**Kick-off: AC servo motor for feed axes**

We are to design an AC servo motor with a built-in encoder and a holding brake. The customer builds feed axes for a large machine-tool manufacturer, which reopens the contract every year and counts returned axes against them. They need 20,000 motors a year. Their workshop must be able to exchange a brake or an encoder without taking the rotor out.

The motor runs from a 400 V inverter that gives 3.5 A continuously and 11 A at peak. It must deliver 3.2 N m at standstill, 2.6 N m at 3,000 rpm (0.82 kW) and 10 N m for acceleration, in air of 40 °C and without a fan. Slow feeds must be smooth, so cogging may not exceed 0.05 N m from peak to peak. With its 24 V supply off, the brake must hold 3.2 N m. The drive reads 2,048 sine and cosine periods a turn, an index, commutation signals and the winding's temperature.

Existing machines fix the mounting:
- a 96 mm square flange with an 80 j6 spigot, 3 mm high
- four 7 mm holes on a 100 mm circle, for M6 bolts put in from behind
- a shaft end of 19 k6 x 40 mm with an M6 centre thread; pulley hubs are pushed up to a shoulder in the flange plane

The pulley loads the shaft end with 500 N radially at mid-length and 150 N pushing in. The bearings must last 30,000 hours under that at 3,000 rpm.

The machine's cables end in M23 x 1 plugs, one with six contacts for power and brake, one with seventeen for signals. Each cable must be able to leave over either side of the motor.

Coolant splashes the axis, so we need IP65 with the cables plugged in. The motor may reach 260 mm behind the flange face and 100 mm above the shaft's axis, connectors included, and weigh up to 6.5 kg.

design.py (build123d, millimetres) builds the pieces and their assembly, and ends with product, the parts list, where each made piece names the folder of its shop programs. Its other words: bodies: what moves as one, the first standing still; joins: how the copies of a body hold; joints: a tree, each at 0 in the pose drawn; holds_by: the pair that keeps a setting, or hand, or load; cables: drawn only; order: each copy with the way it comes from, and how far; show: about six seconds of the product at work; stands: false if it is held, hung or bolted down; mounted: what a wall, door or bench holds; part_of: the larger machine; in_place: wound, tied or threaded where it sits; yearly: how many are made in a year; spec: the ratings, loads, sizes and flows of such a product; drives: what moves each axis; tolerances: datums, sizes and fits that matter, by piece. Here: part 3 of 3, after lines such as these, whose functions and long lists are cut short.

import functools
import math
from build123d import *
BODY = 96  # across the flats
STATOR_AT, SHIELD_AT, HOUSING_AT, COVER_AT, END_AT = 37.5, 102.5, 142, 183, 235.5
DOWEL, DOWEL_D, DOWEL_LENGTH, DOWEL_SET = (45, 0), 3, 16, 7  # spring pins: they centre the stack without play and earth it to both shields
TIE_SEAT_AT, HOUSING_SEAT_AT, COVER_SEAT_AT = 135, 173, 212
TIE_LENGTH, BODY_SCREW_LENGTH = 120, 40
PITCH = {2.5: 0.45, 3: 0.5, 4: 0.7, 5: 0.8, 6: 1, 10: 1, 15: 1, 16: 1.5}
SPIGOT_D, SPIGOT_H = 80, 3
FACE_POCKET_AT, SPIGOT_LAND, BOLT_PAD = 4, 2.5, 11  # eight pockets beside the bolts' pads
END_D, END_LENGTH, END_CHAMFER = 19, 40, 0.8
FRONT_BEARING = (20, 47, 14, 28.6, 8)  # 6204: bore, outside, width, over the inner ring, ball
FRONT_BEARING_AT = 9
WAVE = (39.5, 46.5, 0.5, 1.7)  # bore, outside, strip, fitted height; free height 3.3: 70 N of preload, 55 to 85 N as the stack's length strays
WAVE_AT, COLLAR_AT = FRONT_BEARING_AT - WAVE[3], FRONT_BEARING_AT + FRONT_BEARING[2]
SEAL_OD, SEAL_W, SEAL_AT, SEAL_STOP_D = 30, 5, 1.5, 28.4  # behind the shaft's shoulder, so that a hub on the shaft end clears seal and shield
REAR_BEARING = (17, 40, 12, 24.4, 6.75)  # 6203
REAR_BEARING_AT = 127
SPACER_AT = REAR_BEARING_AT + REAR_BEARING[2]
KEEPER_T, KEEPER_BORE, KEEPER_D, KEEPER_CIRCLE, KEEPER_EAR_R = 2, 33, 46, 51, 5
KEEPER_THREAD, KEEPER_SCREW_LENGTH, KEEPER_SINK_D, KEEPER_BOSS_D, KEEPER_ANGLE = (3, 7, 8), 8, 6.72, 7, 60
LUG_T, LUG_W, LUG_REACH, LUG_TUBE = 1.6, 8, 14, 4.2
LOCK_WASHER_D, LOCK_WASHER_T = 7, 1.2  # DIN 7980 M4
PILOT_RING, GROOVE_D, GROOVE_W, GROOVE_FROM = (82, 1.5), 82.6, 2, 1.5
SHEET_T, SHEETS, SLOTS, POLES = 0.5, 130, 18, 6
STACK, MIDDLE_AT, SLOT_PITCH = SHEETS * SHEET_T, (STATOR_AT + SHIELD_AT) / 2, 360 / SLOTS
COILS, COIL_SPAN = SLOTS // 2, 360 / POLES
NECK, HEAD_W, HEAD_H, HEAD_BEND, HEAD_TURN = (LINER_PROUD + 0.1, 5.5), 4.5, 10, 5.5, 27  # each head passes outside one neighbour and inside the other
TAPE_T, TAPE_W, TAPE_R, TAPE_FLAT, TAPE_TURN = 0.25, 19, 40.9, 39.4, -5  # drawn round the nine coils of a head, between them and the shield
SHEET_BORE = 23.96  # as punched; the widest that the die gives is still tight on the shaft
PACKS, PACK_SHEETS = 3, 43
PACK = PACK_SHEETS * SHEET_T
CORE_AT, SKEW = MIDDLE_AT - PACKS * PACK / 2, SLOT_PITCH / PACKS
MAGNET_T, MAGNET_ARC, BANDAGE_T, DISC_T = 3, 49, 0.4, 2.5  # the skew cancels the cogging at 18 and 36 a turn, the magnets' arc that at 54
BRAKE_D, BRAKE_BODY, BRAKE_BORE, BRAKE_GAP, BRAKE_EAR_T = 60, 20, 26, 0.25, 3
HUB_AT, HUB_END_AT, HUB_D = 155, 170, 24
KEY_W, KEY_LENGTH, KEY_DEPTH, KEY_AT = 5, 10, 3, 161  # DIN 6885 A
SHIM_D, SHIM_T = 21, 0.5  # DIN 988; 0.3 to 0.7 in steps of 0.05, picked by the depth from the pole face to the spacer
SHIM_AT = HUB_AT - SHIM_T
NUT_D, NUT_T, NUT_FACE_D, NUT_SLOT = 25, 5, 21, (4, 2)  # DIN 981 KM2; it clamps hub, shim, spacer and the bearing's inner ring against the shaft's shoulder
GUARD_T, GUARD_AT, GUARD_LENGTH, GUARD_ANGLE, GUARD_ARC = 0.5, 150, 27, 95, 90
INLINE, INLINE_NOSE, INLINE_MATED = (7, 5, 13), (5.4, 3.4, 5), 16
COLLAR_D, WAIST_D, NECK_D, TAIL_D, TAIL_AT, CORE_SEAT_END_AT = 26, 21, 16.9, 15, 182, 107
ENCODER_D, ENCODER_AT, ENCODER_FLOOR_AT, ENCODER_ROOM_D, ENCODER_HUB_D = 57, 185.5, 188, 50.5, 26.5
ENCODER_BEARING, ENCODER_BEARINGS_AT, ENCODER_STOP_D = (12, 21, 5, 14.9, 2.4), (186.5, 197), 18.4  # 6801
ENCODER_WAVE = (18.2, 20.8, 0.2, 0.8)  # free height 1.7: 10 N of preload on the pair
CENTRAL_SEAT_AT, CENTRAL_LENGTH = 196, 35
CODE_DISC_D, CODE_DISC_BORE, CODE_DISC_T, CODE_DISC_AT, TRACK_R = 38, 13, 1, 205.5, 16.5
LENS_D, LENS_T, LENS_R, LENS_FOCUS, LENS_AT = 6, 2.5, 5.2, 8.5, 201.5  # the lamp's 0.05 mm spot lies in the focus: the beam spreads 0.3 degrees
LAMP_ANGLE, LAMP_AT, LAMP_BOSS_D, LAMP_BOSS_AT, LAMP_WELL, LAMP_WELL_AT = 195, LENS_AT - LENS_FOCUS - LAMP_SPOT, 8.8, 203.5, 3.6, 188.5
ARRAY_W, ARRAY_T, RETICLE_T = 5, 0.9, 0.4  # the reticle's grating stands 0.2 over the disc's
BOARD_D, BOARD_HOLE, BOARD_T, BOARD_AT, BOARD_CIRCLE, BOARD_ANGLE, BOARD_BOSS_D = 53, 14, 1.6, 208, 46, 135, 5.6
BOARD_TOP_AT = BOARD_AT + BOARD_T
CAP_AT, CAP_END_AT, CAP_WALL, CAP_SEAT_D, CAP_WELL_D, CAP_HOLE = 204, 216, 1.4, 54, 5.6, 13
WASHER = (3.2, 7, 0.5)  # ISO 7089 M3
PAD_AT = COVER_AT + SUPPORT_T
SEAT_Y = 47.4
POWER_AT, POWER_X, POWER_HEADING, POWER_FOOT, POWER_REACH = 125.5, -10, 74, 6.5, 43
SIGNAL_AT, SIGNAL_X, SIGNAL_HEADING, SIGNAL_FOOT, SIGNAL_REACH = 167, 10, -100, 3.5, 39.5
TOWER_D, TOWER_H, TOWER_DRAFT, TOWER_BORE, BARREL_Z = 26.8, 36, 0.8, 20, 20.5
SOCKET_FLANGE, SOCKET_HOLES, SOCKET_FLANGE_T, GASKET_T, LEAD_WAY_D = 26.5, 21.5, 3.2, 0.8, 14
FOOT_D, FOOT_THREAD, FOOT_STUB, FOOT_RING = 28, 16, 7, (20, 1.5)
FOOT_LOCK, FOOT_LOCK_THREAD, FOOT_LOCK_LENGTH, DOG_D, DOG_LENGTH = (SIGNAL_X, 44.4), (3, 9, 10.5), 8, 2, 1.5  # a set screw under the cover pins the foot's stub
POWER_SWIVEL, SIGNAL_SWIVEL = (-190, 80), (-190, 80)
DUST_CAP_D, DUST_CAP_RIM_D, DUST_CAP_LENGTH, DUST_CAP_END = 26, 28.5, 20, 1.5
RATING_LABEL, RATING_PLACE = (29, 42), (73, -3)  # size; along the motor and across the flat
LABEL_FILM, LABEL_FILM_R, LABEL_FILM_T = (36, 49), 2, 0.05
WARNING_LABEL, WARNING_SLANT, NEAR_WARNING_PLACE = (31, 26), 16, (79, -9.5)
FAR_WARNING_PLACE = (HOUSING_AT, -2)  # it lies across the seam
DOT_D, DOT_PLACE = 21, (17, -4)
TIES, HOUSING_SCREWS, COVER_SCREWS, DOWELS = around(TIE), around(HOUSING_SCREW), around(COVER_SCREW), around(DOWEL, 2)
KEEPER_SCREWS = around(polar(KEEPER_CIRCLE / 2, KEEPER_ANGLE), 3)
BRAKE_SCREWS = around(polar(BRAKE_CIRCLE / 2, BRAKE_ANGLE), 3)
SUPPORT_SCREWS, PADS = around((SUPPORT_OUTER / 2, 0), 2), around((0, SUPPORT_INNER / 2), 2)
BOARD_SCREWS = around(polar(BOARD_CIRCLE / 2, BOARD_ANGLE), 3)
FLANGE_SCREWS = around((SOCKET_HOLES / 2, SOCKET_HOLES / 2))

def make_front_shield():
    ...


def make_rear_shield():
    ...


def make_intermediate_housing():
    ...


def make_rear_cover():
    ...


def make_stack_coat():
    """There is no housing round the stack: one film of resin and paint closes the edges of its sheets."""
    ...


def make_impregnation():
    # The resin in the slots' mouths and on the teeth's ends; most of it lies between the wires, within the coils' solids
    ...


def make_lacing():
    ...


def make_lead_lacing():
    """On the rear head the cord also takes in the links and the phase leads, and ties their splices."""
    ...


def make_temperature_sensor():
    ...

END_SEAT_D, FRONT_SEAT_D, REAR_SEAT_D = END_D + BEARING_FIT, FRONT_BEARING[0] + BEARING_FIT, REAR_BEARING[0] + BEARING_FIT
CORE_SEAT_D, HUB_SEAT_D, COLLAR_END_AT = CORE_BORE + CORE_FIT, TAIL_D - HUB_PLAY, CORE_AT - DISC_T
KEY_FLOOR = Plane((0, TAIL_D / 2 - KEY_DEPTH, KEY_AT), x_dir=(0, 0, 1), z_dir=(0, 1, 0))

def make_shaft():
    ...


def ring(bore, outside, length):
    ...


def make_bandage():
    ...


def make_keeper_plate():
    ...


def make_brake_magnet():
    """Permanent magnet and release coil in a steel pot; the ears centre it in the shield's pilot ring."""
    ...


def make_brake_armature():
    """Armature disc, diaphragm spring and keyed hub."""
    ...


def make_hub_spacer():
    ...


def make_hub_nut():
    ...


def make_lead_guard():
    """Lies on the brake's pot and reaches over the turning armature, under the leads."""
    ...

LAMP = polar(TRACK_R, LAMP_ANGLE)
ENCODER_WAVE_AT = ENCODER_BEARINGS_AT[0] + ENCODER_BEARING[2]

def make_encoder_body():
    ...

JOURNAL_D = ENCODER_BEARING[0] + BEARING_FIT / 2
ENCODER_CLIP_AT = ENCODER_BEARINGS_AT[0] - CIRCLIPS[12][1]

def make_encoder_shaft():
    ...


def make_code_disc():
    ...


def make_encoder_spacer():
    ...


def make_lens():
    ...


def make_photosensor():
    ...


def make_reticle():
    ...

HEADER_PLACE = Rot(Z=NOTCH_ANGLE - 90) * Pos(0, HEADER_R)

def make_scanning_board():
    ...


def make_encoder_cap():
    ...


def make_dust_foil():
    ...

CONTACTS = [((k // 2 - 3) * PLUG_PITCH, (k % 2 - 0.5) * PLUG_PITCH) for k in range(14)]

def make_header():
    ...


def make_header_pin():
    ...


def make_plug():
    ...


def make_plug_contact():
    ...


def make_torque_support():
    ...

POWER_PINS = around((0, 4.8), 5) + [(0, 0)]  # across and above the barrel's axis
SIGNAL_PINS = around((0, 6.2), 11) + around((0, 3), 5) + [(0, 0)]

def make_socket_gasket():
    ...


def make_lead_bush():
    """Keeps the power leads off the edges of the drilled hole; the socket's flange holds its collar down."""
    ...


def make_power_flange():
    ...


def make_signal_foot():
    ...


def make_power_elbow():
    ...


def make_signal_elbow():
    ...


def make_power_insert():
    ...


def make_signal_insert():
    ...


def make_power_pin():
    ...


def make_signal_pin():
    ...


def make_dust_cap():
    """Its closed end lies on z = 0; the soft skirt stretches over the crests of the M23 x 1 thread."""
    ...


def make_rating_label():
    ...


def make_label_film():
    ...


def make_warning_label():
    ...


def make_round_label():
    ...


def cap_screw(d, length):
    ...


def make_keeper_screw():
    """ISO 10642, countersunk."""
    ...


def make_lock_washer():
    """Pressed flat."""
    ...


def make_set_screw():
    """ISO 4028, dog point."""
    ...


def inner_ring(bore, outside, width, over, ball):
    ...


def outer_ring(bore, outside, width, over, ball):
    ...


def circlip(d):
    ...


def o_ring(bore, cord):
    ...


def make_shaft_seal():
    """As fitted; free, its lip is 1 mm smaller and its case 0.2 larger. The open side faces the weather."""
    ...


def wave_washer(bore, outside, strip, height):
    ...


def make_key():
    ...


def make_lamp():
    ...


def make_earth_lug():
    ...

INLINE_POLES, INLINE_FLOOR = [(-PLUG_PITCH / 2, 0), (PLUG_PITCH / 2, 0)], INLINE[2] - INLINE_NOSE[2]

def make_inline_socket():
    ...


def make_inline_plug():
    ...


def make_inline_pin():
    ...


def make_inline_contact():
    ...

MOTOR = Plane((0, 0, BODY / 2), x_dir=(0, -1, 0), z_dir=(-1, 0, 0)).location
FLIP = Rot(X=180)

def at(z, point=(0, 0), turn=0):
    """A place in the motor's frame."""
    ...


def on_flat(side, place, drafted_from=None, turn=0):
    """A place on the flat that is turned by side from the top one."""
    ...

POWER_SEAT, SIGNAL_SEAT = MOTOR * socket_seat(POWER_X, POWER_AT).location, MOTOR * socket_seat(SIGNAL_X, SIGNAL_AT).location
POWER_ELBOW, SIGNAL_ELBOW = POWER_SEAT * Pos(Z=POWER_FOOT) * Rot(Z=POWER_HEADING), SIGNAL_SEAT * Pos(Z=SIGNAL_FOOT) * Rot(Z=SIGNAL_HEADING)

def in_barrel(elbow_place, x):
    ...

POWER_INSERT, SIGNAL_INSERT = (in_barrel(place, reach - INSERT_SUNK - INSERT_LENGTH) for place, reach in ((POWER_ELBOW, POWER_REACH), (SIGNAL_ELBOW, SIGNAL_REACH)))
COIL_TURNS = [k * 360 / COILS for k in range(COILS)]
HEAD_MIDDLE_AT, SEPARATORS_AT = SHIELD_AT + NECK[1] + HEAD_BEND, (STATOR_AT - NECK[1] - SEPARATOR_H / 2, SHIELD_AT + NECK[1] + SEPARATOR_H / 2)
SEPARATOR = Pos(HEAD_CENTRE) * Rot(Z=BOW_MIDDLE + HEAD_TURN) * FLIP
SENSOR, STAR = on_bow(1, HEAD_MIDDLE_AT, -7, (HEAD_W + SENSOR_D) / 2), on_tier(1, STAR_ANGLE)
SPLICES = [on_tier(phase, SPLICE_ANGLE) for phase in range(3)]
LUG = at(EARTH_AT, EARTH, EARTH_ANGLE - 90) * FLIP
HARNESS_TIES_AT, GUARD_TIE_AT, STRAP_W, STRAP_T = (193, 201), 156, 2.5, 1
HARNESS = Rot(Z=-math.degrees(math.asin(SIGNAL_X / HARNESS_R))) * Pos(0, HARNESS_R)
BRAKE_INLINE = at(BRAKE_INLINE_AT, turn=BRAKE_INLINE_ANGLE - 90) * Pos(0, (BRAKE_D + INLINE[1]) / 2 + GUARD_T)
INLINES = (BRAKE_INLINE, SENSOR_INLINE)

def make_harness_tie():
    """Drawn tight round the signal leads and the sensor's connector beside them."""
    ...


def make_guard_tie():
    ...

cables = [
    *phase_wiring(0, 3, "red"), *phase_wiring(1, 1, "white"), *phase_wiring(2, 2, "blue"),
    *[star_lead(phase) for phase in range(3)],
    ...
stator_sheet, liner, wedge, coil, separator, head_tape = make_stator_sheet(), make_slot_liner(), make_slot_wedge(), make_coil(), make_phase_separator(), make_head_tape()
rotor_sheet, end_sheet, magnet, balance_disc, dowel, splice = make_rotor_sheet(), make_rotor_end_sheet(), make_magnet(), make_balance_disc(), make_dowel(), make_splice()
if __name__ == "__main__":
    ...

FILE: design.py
    power_pin, signal_pin, dust_cap, warning_label, pilot_ring = make_power_pin(), make_signal_pin(), make_dust_cap(), make_warning_label(), o_ring(*PILOT_RING)
    header_pin, plug_contact, harness_tie, keeper_screw, washer = make_header_pin(), make_plug_contact(), make_harness_tie(), make_keeper_screw(), ring(*WASHER)
    inline_socket, inline_pin, inline_plug, inline_contact = make_inline_socket(), make_inline_pin(), make_inline_plug(), make_inline_contact()
    assembly = Compound(children=[
        at(0) * make_front_shield(),  # Front shield-1
        at(SHIELD_AT) * make_rear_shield(),  # Rear shield-1
        at(HOUSING_AT) * make_intermediate_housing(),  # Intermediate housing-1
        at(COVER_AT) * make_rear_cover(),  # Rear cover-1
        *[at(TIE_SEAT_AT, point) * cap_screw(5, TIE_LENGTH) for point in TIES],  # Tie screw
        *[at(HOUSING_SEAT_AT, point) * cap_screw(4, BODY_SCREW_LENGTH) for point in HOUSING_SCREWS],  # Housing screw
        *[at(COVER_SEAT_AT, point) * cap_screw(4, BODY_SCREW_LENGTH) for point in COVER_SCREWS],  # Cover screw
        *[at(z, point) * dowel for z in (STATOR_AT - DOWEL_SET, SHIELD_AT + DOWEL_SET - DOWEL_LENGTH) for point in DOWELS],  # Dowel
        *[at(z + GROOVE_FROM + GROOVE_W / 2) * pilot_ring for z in (HOUSING_AT, COVER_AT)],  # Joint O-ring
        *[at(STATOR_AT + k * SHEET_T) * stator_sheet for k in range(SHEETS)],  # Stator lamination
        at(STATOR_AT) * make_stack_coat(),  # Stack sealing coat-1
        *[at(MIDDLE_AT, turn=k * SLOT_PITCH) * liner for k in range(SLOTS)],  # Slot liner
        *[at(MIDDLE_AT, turn=k * SLOT_PITCH) * wedge for k in range(SLOTS)],  # Slot wedge
        *[at(MIDDLE_AT, turn=turn) * coil for turn in COIL_TURNS],  # Stator coil
        *[at(z, turn=turn) * SEPARATOR * separator for z in SEPARATORS_AT for turn in COIL_TURNS],  # Phase separator
        at(STATOR_AT - NECK[1], turn=SLOT_PITCH) * FLIP * make_lacing(),  # Lacing-1
        at(SHIELD_AT + NECK[1]) * make_lead_lacing(),  # Lead lacing-1
        *[at(z, turn=TAPE_TURN) * head_tape for z in (STATOR_AT - TAPE_W, SHIELD_AT)],  # Head tape
        at(STATOR_AT) * make_impregnation(),  # Impregnating resin-1
        SENSOR * make_temperature_sensor(),  # Temperature sensor-1
        STAR * splice,  # Star splice-1
        *[place * splice for place in SPLICES],  # Phase splice
        at(0) * make_shaft(),  # Shaft-1
        *[at(CORE_AT + pack * PACK + k * SHEET_T, turn=pack * SKEW) * rotor_sheet for pack in range(PACKS) for k in range(PACK_SHEETS - 1)],  # Rotor lamination
        *[at(CORE_AT + (pack + 1) * PACK - SHEET_T, turn=pack * SKEW) * end_sheet for pack in range(PACKS)],  # Rotor end lamination
        *[at(CORE_AT + k * PACK, turn=k * SKEW + pole * 360 / POLES) * magnet for k in range(PACKS) for pole in range(POLES)],  # Rotor magnet
        *[at(z) * balance_disc for z in (COLLAR_END_AT, CORE_AT + PACKS * PACK)],  # Balance disc
        at(COLLAR_END_AT) * make_bandage(),  # Bandage-1
        at(FRONT_BEARING_AT) * inner_ring(*FRONT_BEARING),  # Front bearing inner ring-1
        at(FRONT_BEARING_AT) * outer_ring(*FRONT_BEARING),  # Front bearing outer ring-1
        at(WAVE_AT) * wave_washer(*WAVE),  # Wave washer-1
        at(SEAL_AT + SEAL_W) * FLIP * make_shaft_seal(),  # Shaft seal-1
        at(REAR_BEARING_AT) * inner_ring(*REAR_BEARING),  # Rear bearing inner ring-1
        at(REAR_BEARING_AT) * outer_ring(*REAR_BEARING),  # Rear bearing outer ring-1
        at(REAR_BEARING_AT) * FLIP * make_keeper_plate(),  # Keeper plate-1
        *[at(REAR_BEARING_AT - KEEPER_T, point) * FLIP * keeper_screw for point in KEEPER_SCREWS],  # Keeper screw
        LUG * make_earth_lug(),  # Earth lug-1
        LUG * Pos(Z=LUG_T) * make_lock_washer(),  # Earth lock washer-1
        LUG * Pos(Z=LUG_T + LOCK_WASHER_T) * cap_screw(4, 10),  # Earth screw-1
        at(HOUSING_AT) * make_brake_magnet(),  # Brake magnet-1
        *[at(HOUSING_AT + BRAKE_EAR_T, point) * cap_screw(4, 10) for point in BRAKE_SCREWS],  # Brake screw
        at(HUB_AT) * make_brake_armature(),  # Brake armature-1
        MOTOR * KEY_FLOOR.location * make_key(),  # Brake key-1
        at(SPACER_AT) * make_hub_spacer(),  # Hub spacer-1
        at(SHIM_AT) * ring(TAIL_D, SHIM_D, SHIM_T),  # Hub shim-1
        at(HUB_END_AT) * make_hub_nut(),  # Hub nut-1
        at(GUARD_AT + GUARD_LENGTH / 2, turn=GUARD_ANGLE - GUARD_ARC / 2) * make_lead_guard(),  # Lead guard-1
        at(GUARD_TIE_AT) * make_guard_tie(),  # Guard tie-1
        *[place * inline_socket for place in INLINES],  # Inline socket
        *[place * Pos(pole) * inline_pin for place in INLINES for pole in INLINE_POLES],  # Inline pin
        *[place * inline_plug for place in INLINES],  # Inline plug
        *[place * Pos(pole) * inline_contact for place in INLINES for pole in INLINE_POLES],  # Inline contact

        at(COVER_AT) * make_torque_support(),  # Torque support-1
        *[at(PAD_AT, point) * washer for point in SUPPORT_SCREWS],  # Support washer
        *[at(PAD_AT + WASHER[2], point) * cap_screw(3, 5) for point in SUPPORT_SCREWS],  # Support screw
        *[at(COVER_AT, point) * FLIP * cap_screw(3, 5) for point in PADS],  # Support screw
        at(ENCODER_AT) * make_encoder_body(),  # Encoder body-1
        at(TAIL_AT) * make_encoder_shaft(),  # Encoder shaft-1
        *[at(z) * inner_ring(*ENCODER_BEARING) for z in ENCODER_BEARINGS_AT],  # Encoder bearing inner ring
        *[at(z) * outer_ring(*ENCODER_BEARING) for z in ENCODER_BEARINGS_AT],  # Encoder bearing outer ring
        at(ENCODER_CLIP_AT) * circlip(12),  # Encoder circlip-1
        at(ENCODER_WAVE_AT) * make_encoder_spacer(),  # Encoder spacer-1
        at(ENCODER_WAVE_AT) * wave_washer(*ENCODER_WAVE),  # Encoder wave washer-1
        at(CODE_DISC_AT) * make_code_disc(),  # Code disc-1
        at(LAMP_AT, LAMP, LAMP_ANGLE) * make_lamp(),  # Infrared LED-1
        at(LENS_AT, LAMP) * make_lens(),  # Condenser lens-1
        at(BOARD_AT - ARRAY_T - RETICLE_T, LAMP, LAMP_ANGLE) * make_reticle(),  # Scanning reticle-1
        at(BOARD_AT - ARRAY_T, LAMP, LAMP_ANGLE) * make_photosensor(),  # Photosensor chip-1
        at(BOARD_AT) * make_scanning_board(),  # Scanning board-1
        at(BOARD_TOP_AT) * HEADER_PLACE * make_header(),  # Board header-1
        *[at(BOARD_TOP_AT) * HEADER_PLACE * Pos(x, y) * Rot(Z=0 if y > 0 else 180) * header_pin for x, y in CONTACTS],  # Header pin
        at(BOARD_TOP_AT) * HEADER_PLACE * make_plug(),  # Encoder plug-1
        *[at(BOARD_TOP_AT) * HEADER_PLACE * Pos(point) * plug_contact for point in CONTACTS],  # Plug contact
        *[at(z) * HARNESS * Pos(-INLINE[0] / 2, 0) * harness_tie for z in HARNESS_TIES_AT],  # Harness tie
        at(CAP_AT) * make_encoder_cap(),  # Encoder cap-1
        *[at(BOARD_TOP_AT + CAP_WALL, point) * cap_screw(2.5, 8) for point in BOARD_SCREWS],  # Board screw
        at(CENTRAL_SEAT_AT) * cap_screw(5, CENTRAL_LENGTH),  # Central screw-1
        at(CAP_END_AT) * make_dust_foil(),  # Dust foil-1
        POWER_SEAT * make_lead_bush(),  # Lead bush-1
        POWER_SEAT * make_socket_gasket(),  # Socket gasket-1
        POWER_SEAT * make_power_flange(),  # Power socket flange-1
        *[POWER_SEAT * Pos(*point, GASKET_T + SOCKET_FLANGE_T) * cap_screw(2.5, 8) for point in FLANGE_SCREWS],  # Socket screw
        POWER_ELBOW * make_power_elbow(),  # Power socket elbow-1
        POWER_INSERT * make_power_insert(),  # Power insert-1
        *[POWER_INSERT * Pos(*point) * power_pin for point in POWER_PINS],  # Power pin
        SIGNAL_SEAT * Pos(Z=0.4 * FOOT_RING[1]) * o_ring(*FOOT_RING),  # Socket O-ring-1
        SIGNAL_SEAT * make_signal_foot(),  # Signal socket foot-1
        at(SIGNAL_AT + FOOT_THREAD / 2 - DOG_LENGTH + FOOT_LOCK_LENGTH, FOOT_LOCK) * make_set_screw(),  # Foot set screw-1
        SIGNAL_ELBOW * make_signal_elbow(),  # Signal socket elbow-1
        SIGNAL_INSERT * make_signal_insert(),  # Signal insert-1
        *[SIGNAL_INSERT * Pos(*point) * signal_pin for point in SIGNAL_PINS],  # Signal pin
        in_barrel(POWER_ELBOW, POWER_REACH + DUST_CAP_END) * FLIP * dust_cap,  # Socket cap-1
        in_barrel(SIGNAL_ELBOW, SIGNAL_REACH + DUST_CAP_END) * FLIP * dust_cap,  # Socket cap-2
        on_flat(0, RATING_PLACE) * Pos(Z=LABEL_FILM_T) * make_rating_label(),  # Rating label-1
        on_flat(0, RATING_PLACE) * make_label_film(),  # Label film-1
        on_flat(-90, NEAR_WARNING_PLACE, turn=-WARNING_SLANT) * warning_label,  # Warning label-1
        on_flat(90, FAR_WARNING_PLACE, HOUSING_AT, -WARNING_SLANT) * warning_label,  # Warning label-2
        on_flat(0, DOT_PLACE, 0) * make_round_label(),  # Round label-1
    ])


def copies(name, count, first=1):
    return [f"{name}-{k}" for k in range(first, first + count)]


def put(names, way, travel):
    return {"put": [names] if isinstance(names, str) else names, "from": list(way), "travel": travel}


def bearing(name, k=1):
    return [f"{name} bearing inner ring-{k}", f"{name} bearing outer ring-{k}"]


def inline(half, contact, k):
    return [f"Inline {half}-{k}", *copies(f"Inline {contact}", 2, 2 * k - 1)]


def made(folder, material, finish, **more):
    return {"folder": folder, "material": material, "finish": finish, **more}


def bought(name, material, finish, grams, **more):
    return {"bought": name, "material": material, "finish": finish, "grams": grams, **more}


FRONT, REAR, UP = (1, 0, 0), (-1, 0, 0), (0, 0, 1)
PAINT = "#3c4142 paint"
STATOR_SHEETS, MAGNETS = copies("Stator lamination", SHEETS), copies("Rotor magnet", PACKS * POLES)
ROTOR_PACKS = [[*copies("Rotor lamination", PACK_SHEETS - 1, 1 + k * (PACK_SHEETS - 1)), f"Rotor end lamination-{k + 1}"] for k in range(PACKS)]
ROTOR_SHEETS, ALL_SPLICES = [sheet for pack in ROTOR_PACKS for sheet in pack], ["Star splice-1", *copies("Phase splice", 3)]
LINERS, WEDGES, STATOR_COILS, SEPARATORS = copies("Slot liner", SLOTS), copies("Slot wedge", SLOTS), copies("Stator coil", COILS), copies("Phase separator", 2 * COILS)
POWER_HEAD = ["Power socket elbow-1", "Power insert-1", *copies("Power pin", len(POWER_PINS))]
HEADER_PINS, PLUG_CONTACTS = copies("Header pin", len(CONTACTS)), copies("Plug contact", len(CONTACTS))
SIGNAL_HEAD = ["Signal socket elbow-1", "Signal insert-1", *copies("Signal pin", len(SIGNAL_PINS))]
BRAKE = "permanent-magnet holding brake 4 N m, 24 V 12 W, bore 15"
BOARD_HEADER = "shrouded header, 2 x 7 pins, 2 mm pitch, surface mount, 2 A, for 125 C"
ENCODER_PLUG = "keyed plug, 2 x 7 crimp contacts, 2 mm pitch, 2 A, for 125 C"
INLINE_SOCKET, INLINE_PLUG = (f"inline {half}, 2 crimp contacts, 2 mm pitch, keyed, friction lock, 3 A, for 125 C" for half in ("socket", "plug"))
POWER_SOCKET = "M23 power connector, angled and rotatable with clamp screw, flange mount, 6 pins, 630 V 20 A"
SIGNAL_SOCKET = "M23 signal connector, angled and rotatable with clamp screw, M16 x 1.5 mount, 17 pins, 60 V 3 A"

product = {
    "name": "AC servo motor, 96 mm flange, 3.2 N m",
    "yearly": 20000,
    "pieces": {
        # Tightening, N m: hub nut 15, signal socket foot 5, tie screws 4.5, central screw 2.5, M4 2, M3 0.8, socket screws 0.4, board screws 0.15
        "Front shield": made("front_shield", "aluminium A380", PAINT),
        "Rear shield": made("rear_shield", "aluminium A380", PAINT),
        "Intermediate housing": made("intermediate_housing", "aluminium A380", PAINT),
        "Rear cover": made("rear_cover", "aluminium A380", PAINT),
        "Tie screw": {"bought": f"ISO4762 M5x{TIE_LENGTH}", "finish": PAINT},
        "Housing screw": {"bought": f"ISO4762 M4x{BODY_SCREW_LENGTH}", "finish": PAINT},
        "Cover screw": {"bought": f"ISO4762 M4x{BODY_SCREW_LENGTH}", "finish": PAINT},
        "Dowel": bought("slotted spring pin ISO 13337 3 x 16, light duty, 3.5 kN", "spring steel", "oiled spring steel", 0.3, flexible=True),
        "Joint O-ring": {"bought": "ORING {}x{}".format(*PILOT_RING), "material": "rubber FKM"},
        "Stator lamination": made("stator_lamination", "electrical steel M400-50A", "#5b6063 steel"),
        "Stack sealing coat": bought("epoxy sealing resin with anthracite top coat, 3 ml", "epoxy resin", PAINT, 4),
        "Slot liner": made("slot_liner", "PET", "#efe9d8 plastic", flexible=True),
        "Slot wedge": made("slot_wedge", "PET", "#efe9d8 plastic"),
        "Stator coil": bought("enamelled copper wire 0.71, grade 2, class 200, 13.8 m", "copper", "copper", 53.7),  # 49 g of wire, and 4.7 g of the resin between its turns
        "Phase separator": made("phase_separator", "PET", "#efe9d8 plastic", flexible=True),
        "Lacing": bought("polyester lacing cord 1.5, 0.6 m", "polyester cord", "#f2efe6 fabric", 0.4),
        "Lead lacing": bought("polyester lacing cord 1.5, 0.7 m", "polyester cord", "#f2efe6 fabric", 0.5),
        "Head tape": bought("glass cloth insulating tape 19 wide, polyester film backed, class F, two turns, 0.55 m", "glass cloth", "#efe9d8 fabric", 1.8),
        "Impregnating resin": bought("polyesterimide impregnating resin, class H, 40 ml", "polyester resin", "#b9852f plastic", 2.6),  # 45 g in all; the rest is weighed with the coils
        "Temperature sensor": bought("temperature sensor KTY84-130, glass body in a polyester sleeve", "glass", "#d9b62a plastic", 0.12),
        "Star splice": bought("insulated crimp splice 1.5 mm2", "copper", "#e8e2cf plastic", 0.6),
        "Phase splice": bought("insulated crimp splice 1.5 mm2", "copper", "#e8e2cf plastic", 0.6),
        "Shaft": made("shaft", "steel C45", "#cfc68e bright steel"),
        "Rotor lamination": made("rotor_lamination", "electrical steel M400-50A", "steel"),
        "Rotor end lamination": made("rotor_end_lamination", "electrical steel M400-50A", "steel"),
        "Rotor magnet": bought(f"NdFeB arc magnet N38UH, R25 x R22 x 21.3, {MAGNET_ARC} degrees, magnetised parallel, nickel plated", "NdFeB", "nickel", 9.6),
        "Balance disc": made("balance_disc", "brass C260", "brass"),
        "Bandage": bought("glass fibre banding tape with resin, 10 x 0.2, 2.3 m", "glass fibre", "#c9c08a plastic", 8),
        "Front bearing inner ring": {"bought": "BEARING 6204", "grams": 30},
        "Front bearing outer ring": {"bought": "BEARING 6204", "grams": 76},
        "Keeper plate": made("keeper_plate", "structural steel S355", "zinc steel"),
        "Keeper screw": {"bought": f"ISO10642 M3x{KEEPER_SCREW_LENGTH}"},
        "Shaft seal": bought("rotary shaft seal 20 x 30 x 5, type A, fkm, stainless spring", "rubber FKM", "black rubber", 4),
        "Rear bearing inner ring": {"bought": "BEARING 6203", "grams": 19},
        "Rear bearing outer ring": {"bought": "BEARING 6203", "grams": 46},
        "Wave washer": bought("wave spring washer for bearing 6204, 46.5 x 39.5 x 0.5, 70 N", "spring steel", "bright steel", 1.9, flexible=True),
        "Earth lug": bought("bare ring terminal 2.5 mm2, M4", "copper, tinned", "tin", 1.2),
        "Earth lock washer": bought("spring lock washer M4, DIN 7980, square section, 4.1 x 7 x 1.2", "zinc steel", "zinc steel", 0.19),
        "Earth screw": {"bought": "ISO4762 M4x10"},
        "Brake magnet": bought(BRAKE, "steel", "zinc steel", 225),
        "Brake armature": bought(BRAKE, "steel", "blackened steel", 85),
        "Brake screw": {"bought": "ISO4762 M4x10"},
        "Brake key": bought("parallel key DIN6885 A 5 x 5 x 10, steel C45", "steel C45", "bright steel", 1.7),
        "Hub nut": bought("slotted shaft nut DIN 981 KM2, M15 x 1", "steel", "bright steel", 10, threads=[{"male": False, "d": TAIL_D, "pitch": PITCH[TAIL_D], "from": [0, 0, 0], "to": [0, 0, NUT_T]}]),
        "Hub spacer": made("hub_spacer", "stainless steel 303", "stainless steel"),
        "Hub shim": bought("shim ring 15 x 21 x 0.5, steel, DIN 988", "steel strip, cold rolled", "steel", 0.67),
        "Lead guard": made("lead_guard", "PET", "#efe9d8 plastic"),
        "Guard tie": bought("cable tie 2.5 x 250, heat-stabilised, cut short", "PA66", "black plastic", 0.6, flexible=True),
        "Inline socket": bought(INLINE_SOCKET, "PA66", "#ece8dc plastic", 0.35),
        "Inline pin": bought(INLINE_SOCKET, "brass", "tin", 0.06),
        "Inline plug": bought(INLINE_PLUG, "PA66", "#ece8dc plastic", 0.2),
        "Inline contact": bought(INLINE_PLUG, "phosphor bronze", "tin", 0.05),
        "Torque support": made("torque_support", "stainless spring steel 301", "stainless steel"),
        "Support washer": {"bought": "ISO7089 M3"},
        "Support screw": {"bought": "ISO4762 M3x5"},
        "Encoder body": made("encoder_body", "aluminium A380", "aluminium"),
        "Encoder shaft": made("encoder_shaft", "stainless steel 303", "stainless steel"),
        "Encoder bearing inner ring": {"bought": "BEARING 6801"},
        "Encoder bearing outer ring": {"bought": "BEARING 6801"},
        "Encoder circlip": bought("shaft circlip DIN 471 12 x 1, groove 11.5 x 1.1", "spring steel", "blackened spring steel", 0.5, flexible=True),
        "Encoder spacer": made("encoder_spacer", "stainless steel 303", "stainless steel"),
        "Encoder wave washer": bought("wave spring washer for bearing 6801, 20.8 x 18.2 x 0.2, 10 N", "spring steel", "bright steel", 0.13, flexible=True),
        "Code disc": bought("glass code disc 38 x 13 x 1, 2048 lines, index and commutation tracks", "glass", "clear", 2.6),
        "Infrared LED": bought("infrared point-source LED, TO-46 can with flat window, 850 nm, 1.4 V 0.03 W, for 125 C", "steel", "nickel", 0.25),
        "Condenser lens": bought("singlet lens 6 mm, plano-convex, f 10 mm, glass", "glass", "clear", 0.14),
        "Scanning reticle": bought("glass scanning reticle 5 x 5 x 0.4, four phases and index, matched to the code disc", "glass", "clear", 0.03),
        "Photosensor chip": bought("photodiode array chip with amplifiers, 5 V, 1.8 V peak to peak, optical QFN-32, for 125 C", "epoxy resin", "#30343c plastic", 0.06),
        "Scanning board": made("scanning_board", "FR4", "green plastic"),
        "Board header": bought(BOARD_HEADER, "PA66", "#d8cfb4 plastic", 0.35),
        "Header pin": bought(BOARD_HEADER, "brass", "tin", 0.013),
        "Encoder plug": bought(ENCODER_PLUG, "PA66", "black plastic", 0.45),
        "Plug contact": bought(ENCODER_PLUG, "phosphor bronze", "tin", 0.04),
        "Harness tie": bought("cable tie 2.5 x 100, heat-stabilised, cut short", "PA66", "black plastic", 0.14, flexible=True),
        "Encoder cap": made("encoder_cap", "PBT-GF30", "black plastic"),
        "Board screw": {"bought": "ISO4762 M2.5x8"},
        "Central screw": {"bought": f"ISO4762 M5x{CENTRAL_LENGTH}"},
        "Dust foil": made("dust_foil", "PET", "clear"),
        "Lead bush": made("lead_bush", "PBT-GF30 V0", "#e8e2cf plastic"),
        "Socket gasket": bought("flat gasket for M23 flange connectors", "rubber FKM", "black rubber", 0.8),
        "Power socket flange": bought(POWER_SOCKET, "zinc", PAINT, 18),
        "Socket screw": {"bought": "ISO4762 M2.5x8", "finish": PAINT},
        "Power socket elbow": bought(POWER_SOCKET, "zinc", PAINT, 48),
        "Power insert": bought(POWER_SOCKET, "PA66", "#d9741f plastic", 4),
        "Power pin": bought(POWER_SOCKET, "brass", "gold", 0.7),
        "Socket O-ring": {"bought": "ORING {}x{}".format(*FOOT_RING), "material": "rubber FKM"},
        "Signal socket foot": bought(SIGNAL_SOCKET, "zinc", PAINT, 16, threads=[{"male": True, "d": FOOT_THREAD, "pitch": PITCH[FOOT_THREAD], "from": [0, 0, 0], "to": [0, 0, -FOOT_STUB]}]),
        "Foot set screw": bought("set screw ISO 4028 M3 x 8, dog point", "steel", "blackened steel", 0.3,
                                 threads=[{"male": True, "d": FOOT_LOCK_THREAD[0], "pitch": PITCH[FOOT_LOCK_THREAD[0]], "from": [0, 0, 0], "to": [0, 0, DOG_LENGTH - FOOT_LOCK_LENGTH]}]),
        "Signal socket elbow": bought(SIGNAL_SOCKET, "zinc", PAINT, 45),
        "Signal insert": bought(SIGNAL_SOCKET, "PBT", "#2f7d4a plastic", 4),
        "Signal pin": bought(SIGNAL_SOCKET, "brass", "gold", 0.2),
        "Socket cap": made("socket_cap", "LDPE", "#434748 plastic", flexible=True),  # for transport; in use the cables' plugs seal the sockets
        "Rating label": made("rating_label", "PET", "#ecece8 plastic"),
        "Label film": made("label_film", "PET", "#484d4e plastic"),
        "Warning label": made("warning_label", "PET", "#76787a plastic"),
        "Round label": made("round_label", "PET", "#f4737c plastic"),
    },
    "tolerances": {
        # Spigot 80 j6, true to the bearing seat; its last cut is taken with a diamond tool and gauged
        "Front shield": {"datums": [[0, SPIGOT_D / 2 + SPIGOT_LAND, 0], [FRONT_BEARING[1] / 2, 0, FRONT_BEARING_AT]],
                         "features": [{"at": [SPIGOT_D / 2, 0, -SPIGOT_H / 2], "size": [-0.007, 0.012], "position": 0.04}]},
        # Shaft end 19 k6, core seat 24 s6
        "Shaft": {"features": [{"at": [END_SEAT_D / 2, 0, -END_LENGTH / 2], "size": [-0.008, 0.005]}, {"at": [CORE_SEAT_D / 2, 0, MIDDLE_AT], "size": [-0.005, 0.008]}]},
        **{name: {"features": [{"at": [SHEET_BORE / 2, 0, SHEET_T / 2], "size": [0, 0.06]}]} for name in ("Rotor lamination", "Rotor end lamination")},
        # Journal 12 k5
        "Encoder shaft": {"features": [{"at": [JOURNAL_D / 2, 0, ENCODER_WAVE_AT - TAIL_AT], "size": [-0.004, 0.004]}]},
    },
    "bodies": {
        "stator": ["Front shield-1"],
        "rotor": ["Shaft-1", *ROTOR_SHEETS, *MAGNETS, *copies("Balance disc", 2), "Bandage-1", "Front bearing inner ring-1", "Rear bearing inner ring-1", "Hub spacer-1", "Hub shim-1",
                  "Brake armature-1", "Brake key-1", "Hub nut-1", "Encoder shaft-1", "Encoder spacer-1", *copies("Encoder bearing inner ring", 2), "Encoder circlip-1", "Code disc-1", "Central screw-1"],
        "power socket": [*POWER_HEAD, "Socket cap-1"],
        "signal socket": [*SIGNAL_HEAD, "Socket cap-2"],
    },
    "joins": [
        # Four laser seams run along the pressed stack and join all its sheets, also for the earth; the impregnating resin bonds the winding
        *[[sheet, before, "weld"] for before, sheet in zip(STATOR_SHEETS, STATOR_SHEETS[1:])],
        *[[film, STATOR_SHEETS[0], "glue"] for film in [*LINERS, "Impregnating resin-1", "Stack sealing coat-1"]],
        *[[name, films[(2 * k + side) % SLOTS], "glue"] for k, name in enumerate(STATOR_COILS) for side in (0, 3) for films in (LINERS, WEDGES)],
        *[[name, STATOR_COILS[k % COILS], "glue"] for k, name in enumerate(SEPARATORS)],
        *[[cord, name, "tie"] for cord in ("Lacing-1", "Lead lacing-1") for name in STATOR_COILS], *[["Lead lacing-1", name, "tie"] for name in ALL_SPLICES],
        ["Temperature sensor-1", STATOR_COILS[1], "glue"], *[[tape, STATOR_COILS[0], "tie"] for tape in copies("Head tape", 2)],
        *[[name, "Front shield-1", "press"] for name in copies("Dowel", 2)], *[[name, "Rear shield-1", "press"] for name in copies("Dowel", 2, 3)],
        [STATOR_SHEETS[0], "Front shield-1", "glue"], [STATOR_SHEETS[-1], "Rear shield-1", "glue"],  # flange sealant, which only seals: the tie screws hold
        ["Shaft seal-1", "Front shield-1", "press"],
        *[[sheet, before, "press"] for pack in ROTOR_PACKS for before, sheet in zip(pack, pack[1:])],
        *[[name, "Shaft-1", "press"] for name in [*ROTOR_SHEETS, *copies("Balance disc", 2), "Front bearing inner ring-1", "Rear bearing inner ring-1"]],
        *[[name, ROTOR_SHEETS[k // POLES * PACK_SHEETS + PACK_SHEETS // 2], "glue"] for k, name in enumerate(MAGNETS)],
        *[["Bandage-1", name, "glue"] for name in MAGNETS + copies("Balance disc", 2)],
        *[[name, "Encoder shaft-1", "press"] for name in copies("Encoder bearing inner ring", 2)],
        *[[name, "Encoder body-1", "glue"] for name in copies("Encoder bearing outer ring", 2)],  # it cures while the wave washer holds the preload
        ["Code disc-1", "Encoder shaft-1", "glue"], ["Infrared LED-1", "Encoder body-1", "glue"], ["Dust foil-1", "Encoder cap-1", "glue"],
        ["Condenser lens-1", "Encoder body-1", "glue"], ["Scanning reticle-1", "Photosensor chip-1", "glue"],
        *[[name, "Scanning board-1", "solder"] for name in [*HEADER_PINS, "Photosensor chip-1"]],
        # The three plugs are held by their contacts' springs and a friction lock, and pull out by hand
        ["Encoder plug-1", "Board header-1", "press"], *[[f"Inline plug-{k}", f"Inline socket-{k}", "press"] for k in (1, 2)],
        *[["Guard tie-1", name, "tie"] for name in ("Brake magnet-1", "Lead guard-1", "Inline socket-1")], *[[name, "Inline socket-2", "tie"] for name in copies("Harness tie", 2)],
        ["Socket cap-1", "Power socket elbow-1", "press"], ["Socket cap-2", "Signal socket elbow-1", "press"],
        ["Label film-1", "Stack sealing coat-1", "glue"], ["Rating label-1", "Label film-1", "glue"], ["Warning label-1", "Stack sealing coat-1", "glue"],
        ["Warning label-2", "Intermediate housing-1", "glue"], ["Round label-1", "Front shield-1", "glue"],
    ],
    "joints": [
        {"name": "shaft", "type": "hinge", "on": "stator", "moves": "rotor", "at": at(FRONT_BEARING_AT + FRONT_BEARING[2] / 2).position, "axis": FRONT},
        # Each socket has its clamp, its seal and the stops of its 270 degrees inside; they are not drawn
        {"name": "power swivel", "type": "hinge", "on": "stator", "moves": "power socket", "at": POWER_ELBOW.position, "axis": UP, "range": POWER_SWIVEL,
         "holds_by": ["Power socket flange-1", "Power socket elbow-1"]},
        {"name": "signal swivel", "type": "hinge", "on": "stator", "moves": "signal socket", "at": SIGNAL_ELBOW.position, "axis": UP, "range": SIGNAL_SWIVEL,
         "holds_by": ["Signal socket foot-1", "Signal socket elbow-1"]},
    ],
    "drives": [{"joint": "shaft", "by": [STATOR_COILS[0], MAGNETS[0]], "rated": 2.6, "peak": 10, "speed": 18000, "brake": True}],
    "cables": cables,
    "order": [
        # The stack is pressed on pins, gauged to 65 +-0.25 by a sheet more or less, and welded. The inserter draws wedges and coils in together, and the heads are then pressed to shape
        # Spliced, laced and taped, the stator is dipped in resin and cured at 150 C
        {"group": "wound stator", "steps": [
            {"put": STATOR_SHEETS[:1]}, *[put(name, REAR, 2) for name in STATOR_SHEETS[1:]],
            put(LINERS, REAR, 75), put(WEDGES, REAR, 75), *[{"put": [name], "in_place": "wound"} for name in STATOR_COILS],
            put(SEPARATORS[:COILS], FRONT, 15), put(SEPARATORS[COILS:], REAR, 15), put("Temperature sensor-1", REAR, 12), {"put": ["Lacing-1", "Lead lacing-1"], "in_place": "tied"},
            *[put(name, place.z_axis.direction, 6) for name, place in zip(ALL_SPLICES, [STAR, *SPLICES])],
            {"put": copies("Head tape", 2), "in_place": "wound"}, {"put": ["Impregnating resin-1"], "in_place": "poured"}, {"put": ["Stack sealing coat-1"], "in_place": "poured"}]},
        # The die stacks the rotor's sheets into packs. Each pack is shrunk on whole at 380 C, from a nest whose pins enter its holes and set the skew
        *[{"group": f"pack {k + 1}", "steps": [{"put": pack[:1]}, *[put(name, REAR, 2) for name in pack[1:]]]} for k, pack in enumerate(ROTOR_PACKS)],
        {"group": "rotor", "steps": [
            {"put": ["Shaft-1"]}, *[put(name, REAR, 150) for name in ["Balance disc-1", *[f"@pack {k + 1}" for k in range(PACKS)], "Balance disc-2"]],
            *[put(name, at(0, turn=k // POLES * SKEW + (k + 0.5) * 360 / POLES).x_axis.direction, 10) for k, name in enumerate(MAGNETS)],
            {"put": ["Bandage-1"], "in_place": "wound"}, put(bearing("Front"), FRONT, 65)]},
        {"group": "front shield", "steps": [{"put": ["Front shield-1"]}, put(copies("Dowel", 2), REAR, 10), put("Wave washer-1", REAR, 35)]},
        # Each encoder bearing is pressed on by its inner ring while its outer ring is free
        {"group": "encoder shaft", "steps": [{"put": ["Encoder shaft-1"]}, put(bearing("Encoder", 2), FRONT, 35), put("Encoder spacer-1", FRONT, 30)]},
        {"group": "board", "steps": [{"put": ["Scanning board-1"]}, put(["Board header-1", *HEADER_PINS], REAR, 5), put("Photosensor chip-1", FRONT, 5), put("Scanning reticle-1", FRONT, 5)]},
        # The disc is centred to 0.002 under a microscope while it turns in its own bearings (25 seconds of arc), and its glue is then cured
        # The board is shifted in its holes' play for the best signals before its screws are tightened
        {"group": "encoder", "steps": [
            {"put": ["Encoder body-1"]}, put("Infrared LED-1", REAR, 20), put("Condenser lens-1", REAR, 10),
            put("@encoder shaft", REAR, 40), put("Encoder wave washer-1", FRONT, 25), put(bearing("Encoder"), FRONT, 25), put("Encoder circlip-1", FRONT, 20),
            put("Code disc-1", REAR, 5), put("@board", REAR, 10), put("Encoder cap-1", REAR, 15), put(copies("Board screw", 3), REAR, 15),
            put("Torque support-1", FRONT, 15), put(copies("Support screw", 2, 3), FRONT, 20)]},
        # Each socket is one bought unit; its elbow is unclamped and lifted off while the foot is fixed
        # The signal harness comes crimped and tested; its plugs go end first through the foot of the open housing, 9 mm across corners in 11.8
        {"group": "housing", "steps": [
            {"put": ["Intermediate housing-1"]}, put("Socket O-ring-1", UP, 10), put("Signal socket foot-1", UP, 10), put("Foot set screw-1", REAR, 20), put(SIGNAL_HEAD, UP, 10)]},
        # Bearing, keeper and earth lead go into the open rear shield
        {"put": ["Rear shield-1"]}, put(copies("Dowel", 2, 3), FRONT, 10), put(bearing("Rear"), FRONT, 50), put("Keeper plate-1", FRONT, 35), put(copies("Keeper screw", 3), FRONT, 40),
        put("Earth lug-1", FRONT, 40), put("Earth lock washer-1", FRONT, 40), put("Earth screw-1", FRONT, 50),
        # The power socket is wired before the rotor goes in, while the bore and the window leave the winding room open
        put("@wound stator", FRONT, 40),
        put("Lead bush-1", UP, 12), put("Socket gasket-1", UP, 10), put("Power socket flange-1", UP, 10), put(copies("Socket screw", 4), UP, 20), put(POWER_HEAD, UP, 10),
        # The rotor goes in between the centres of a press, which keep its magnets off the bore; a sleeve backs the rear bearing's inner ring. The seal goes on over a thimble
        put("@rotor", FRONT, 170), put("@front shield", FRONT, 90), put(copies("Tie screw", 4), REAR, 145), put("Shaft seal-1", FRONT, 50),
        put("Hub spacer-1", REAR, 45), put("Brake magnet-1", REAR, 45), put(copies("Brake screw", 3), REAR, 30), put("Hub shim-1", REAR, 30),
        {"put": ["Brake key-1"], "path": [[0, 0, KEY_DEPTH + 0.1], [-30, 0, 0]]}, put("Brake armature-1", REAR, 30), put("Hub nut-1", REAR, 15),
        put("Lead guard-1", UP, 10), put(inline("socket", "pin", 1), BRAKE_INLINE.y_axis.direction, 5), put(inline("plug", "contact", 1), REAR, 8), {"put": ["Guard tie-1"], "in_place": "tied"},
        put("Joint O-ring-1", REAR, 40), put("@housing", REAR, 45), put(copies("Housing screw", 4), REAR, 60),
        # Direct current holds the rotor on a pole; the encoder's shaft is turned by its slot to the index before the central screw locks the taper, and the ears' slots trim the rest
        put("@encoder", REAR, 20), put("Central screw-1", REAR, 60), put(copies("Support washer", 2), REAR, 40), put(copies("Support screw", 2), REAR, 40), put("Dust foil-1", REAR, 5),
        put(["Encoder plug-1", *PLUG_CONTACTS], REAR, 10),
        put(inline("socket", "pin", 2), REAR, 10), put(inline("plug", "contact", 2), REAR, 8), {"put": copies("Harness tie", 2), "in_place": "tied"},
        put("Joint O-ring-2", REAR, 40), put("Rear cover-1", REAR, 40), put(copies("Cover screw", 4), REAR, 65),
        put("Socket cap-1", POWER_ELBOW.x_axis.direction, 22), put("Socket cap-2", SIGNAL_ELBOW.x_axis.direction, 22),
        put("Label film-1", UP, 5), put(["Rating label-1", "Round label-1"], UP, 5), put("Warning label-1", (0, -1, 0), 5), put("Warning label-2", (0, 1, 0), 5),
    ],
    "show": [
        {"move": {"power swivel": -POWER_HEADING, "signal swivel": -180 - SIGNAL_HEADING}, "seconds": 1},
        {"move": {"shaft": 1080}, "seconds": 2},
        {"move": {"shaft": 990}, "seconds": 0.5},
        {"move": {"shaft": 900}, "seconds": 0.5},
        {"move": {"shaft": 0}, "seconds": 1.5},
        {"move": {"power swivel": 0, "signal swivel": 0}, "seconds": 1},
    ],
    "part_of": "machine tool or robot axis",
    "stands": False, "mounted": ["Front shield-1"],  # it works bolted on by its flange; loose, it lies on its lower flat and tips at 30 degrees
    "spec": {"grams": 5400,  # 5 kg, and 0.4 kg for the brake
             "size": [END_AT + END_LENGTH, None, BODY / 2 + SEAT_Y + POWER_FOOT + TOWER_H], "volts": 400, "watts": 820, "ip": 65,  # the inverter's supply, and the power at the shaft
             "mates": [["Front shield-1", "PCD 100"], ["Shaft-1", "M6"]],
             "loads": [{"on": "Shaft-1", "newtons": 500, "way": [0, 0, -1], "at": at(-END_LENGTH / 2).position}, {"on": "Shaft-1", "newtons": 150, "way": REAR, "at": at(-END_LENGTH).position},
                       {"joint": "shaft", "newton_metres": 10}]},
}
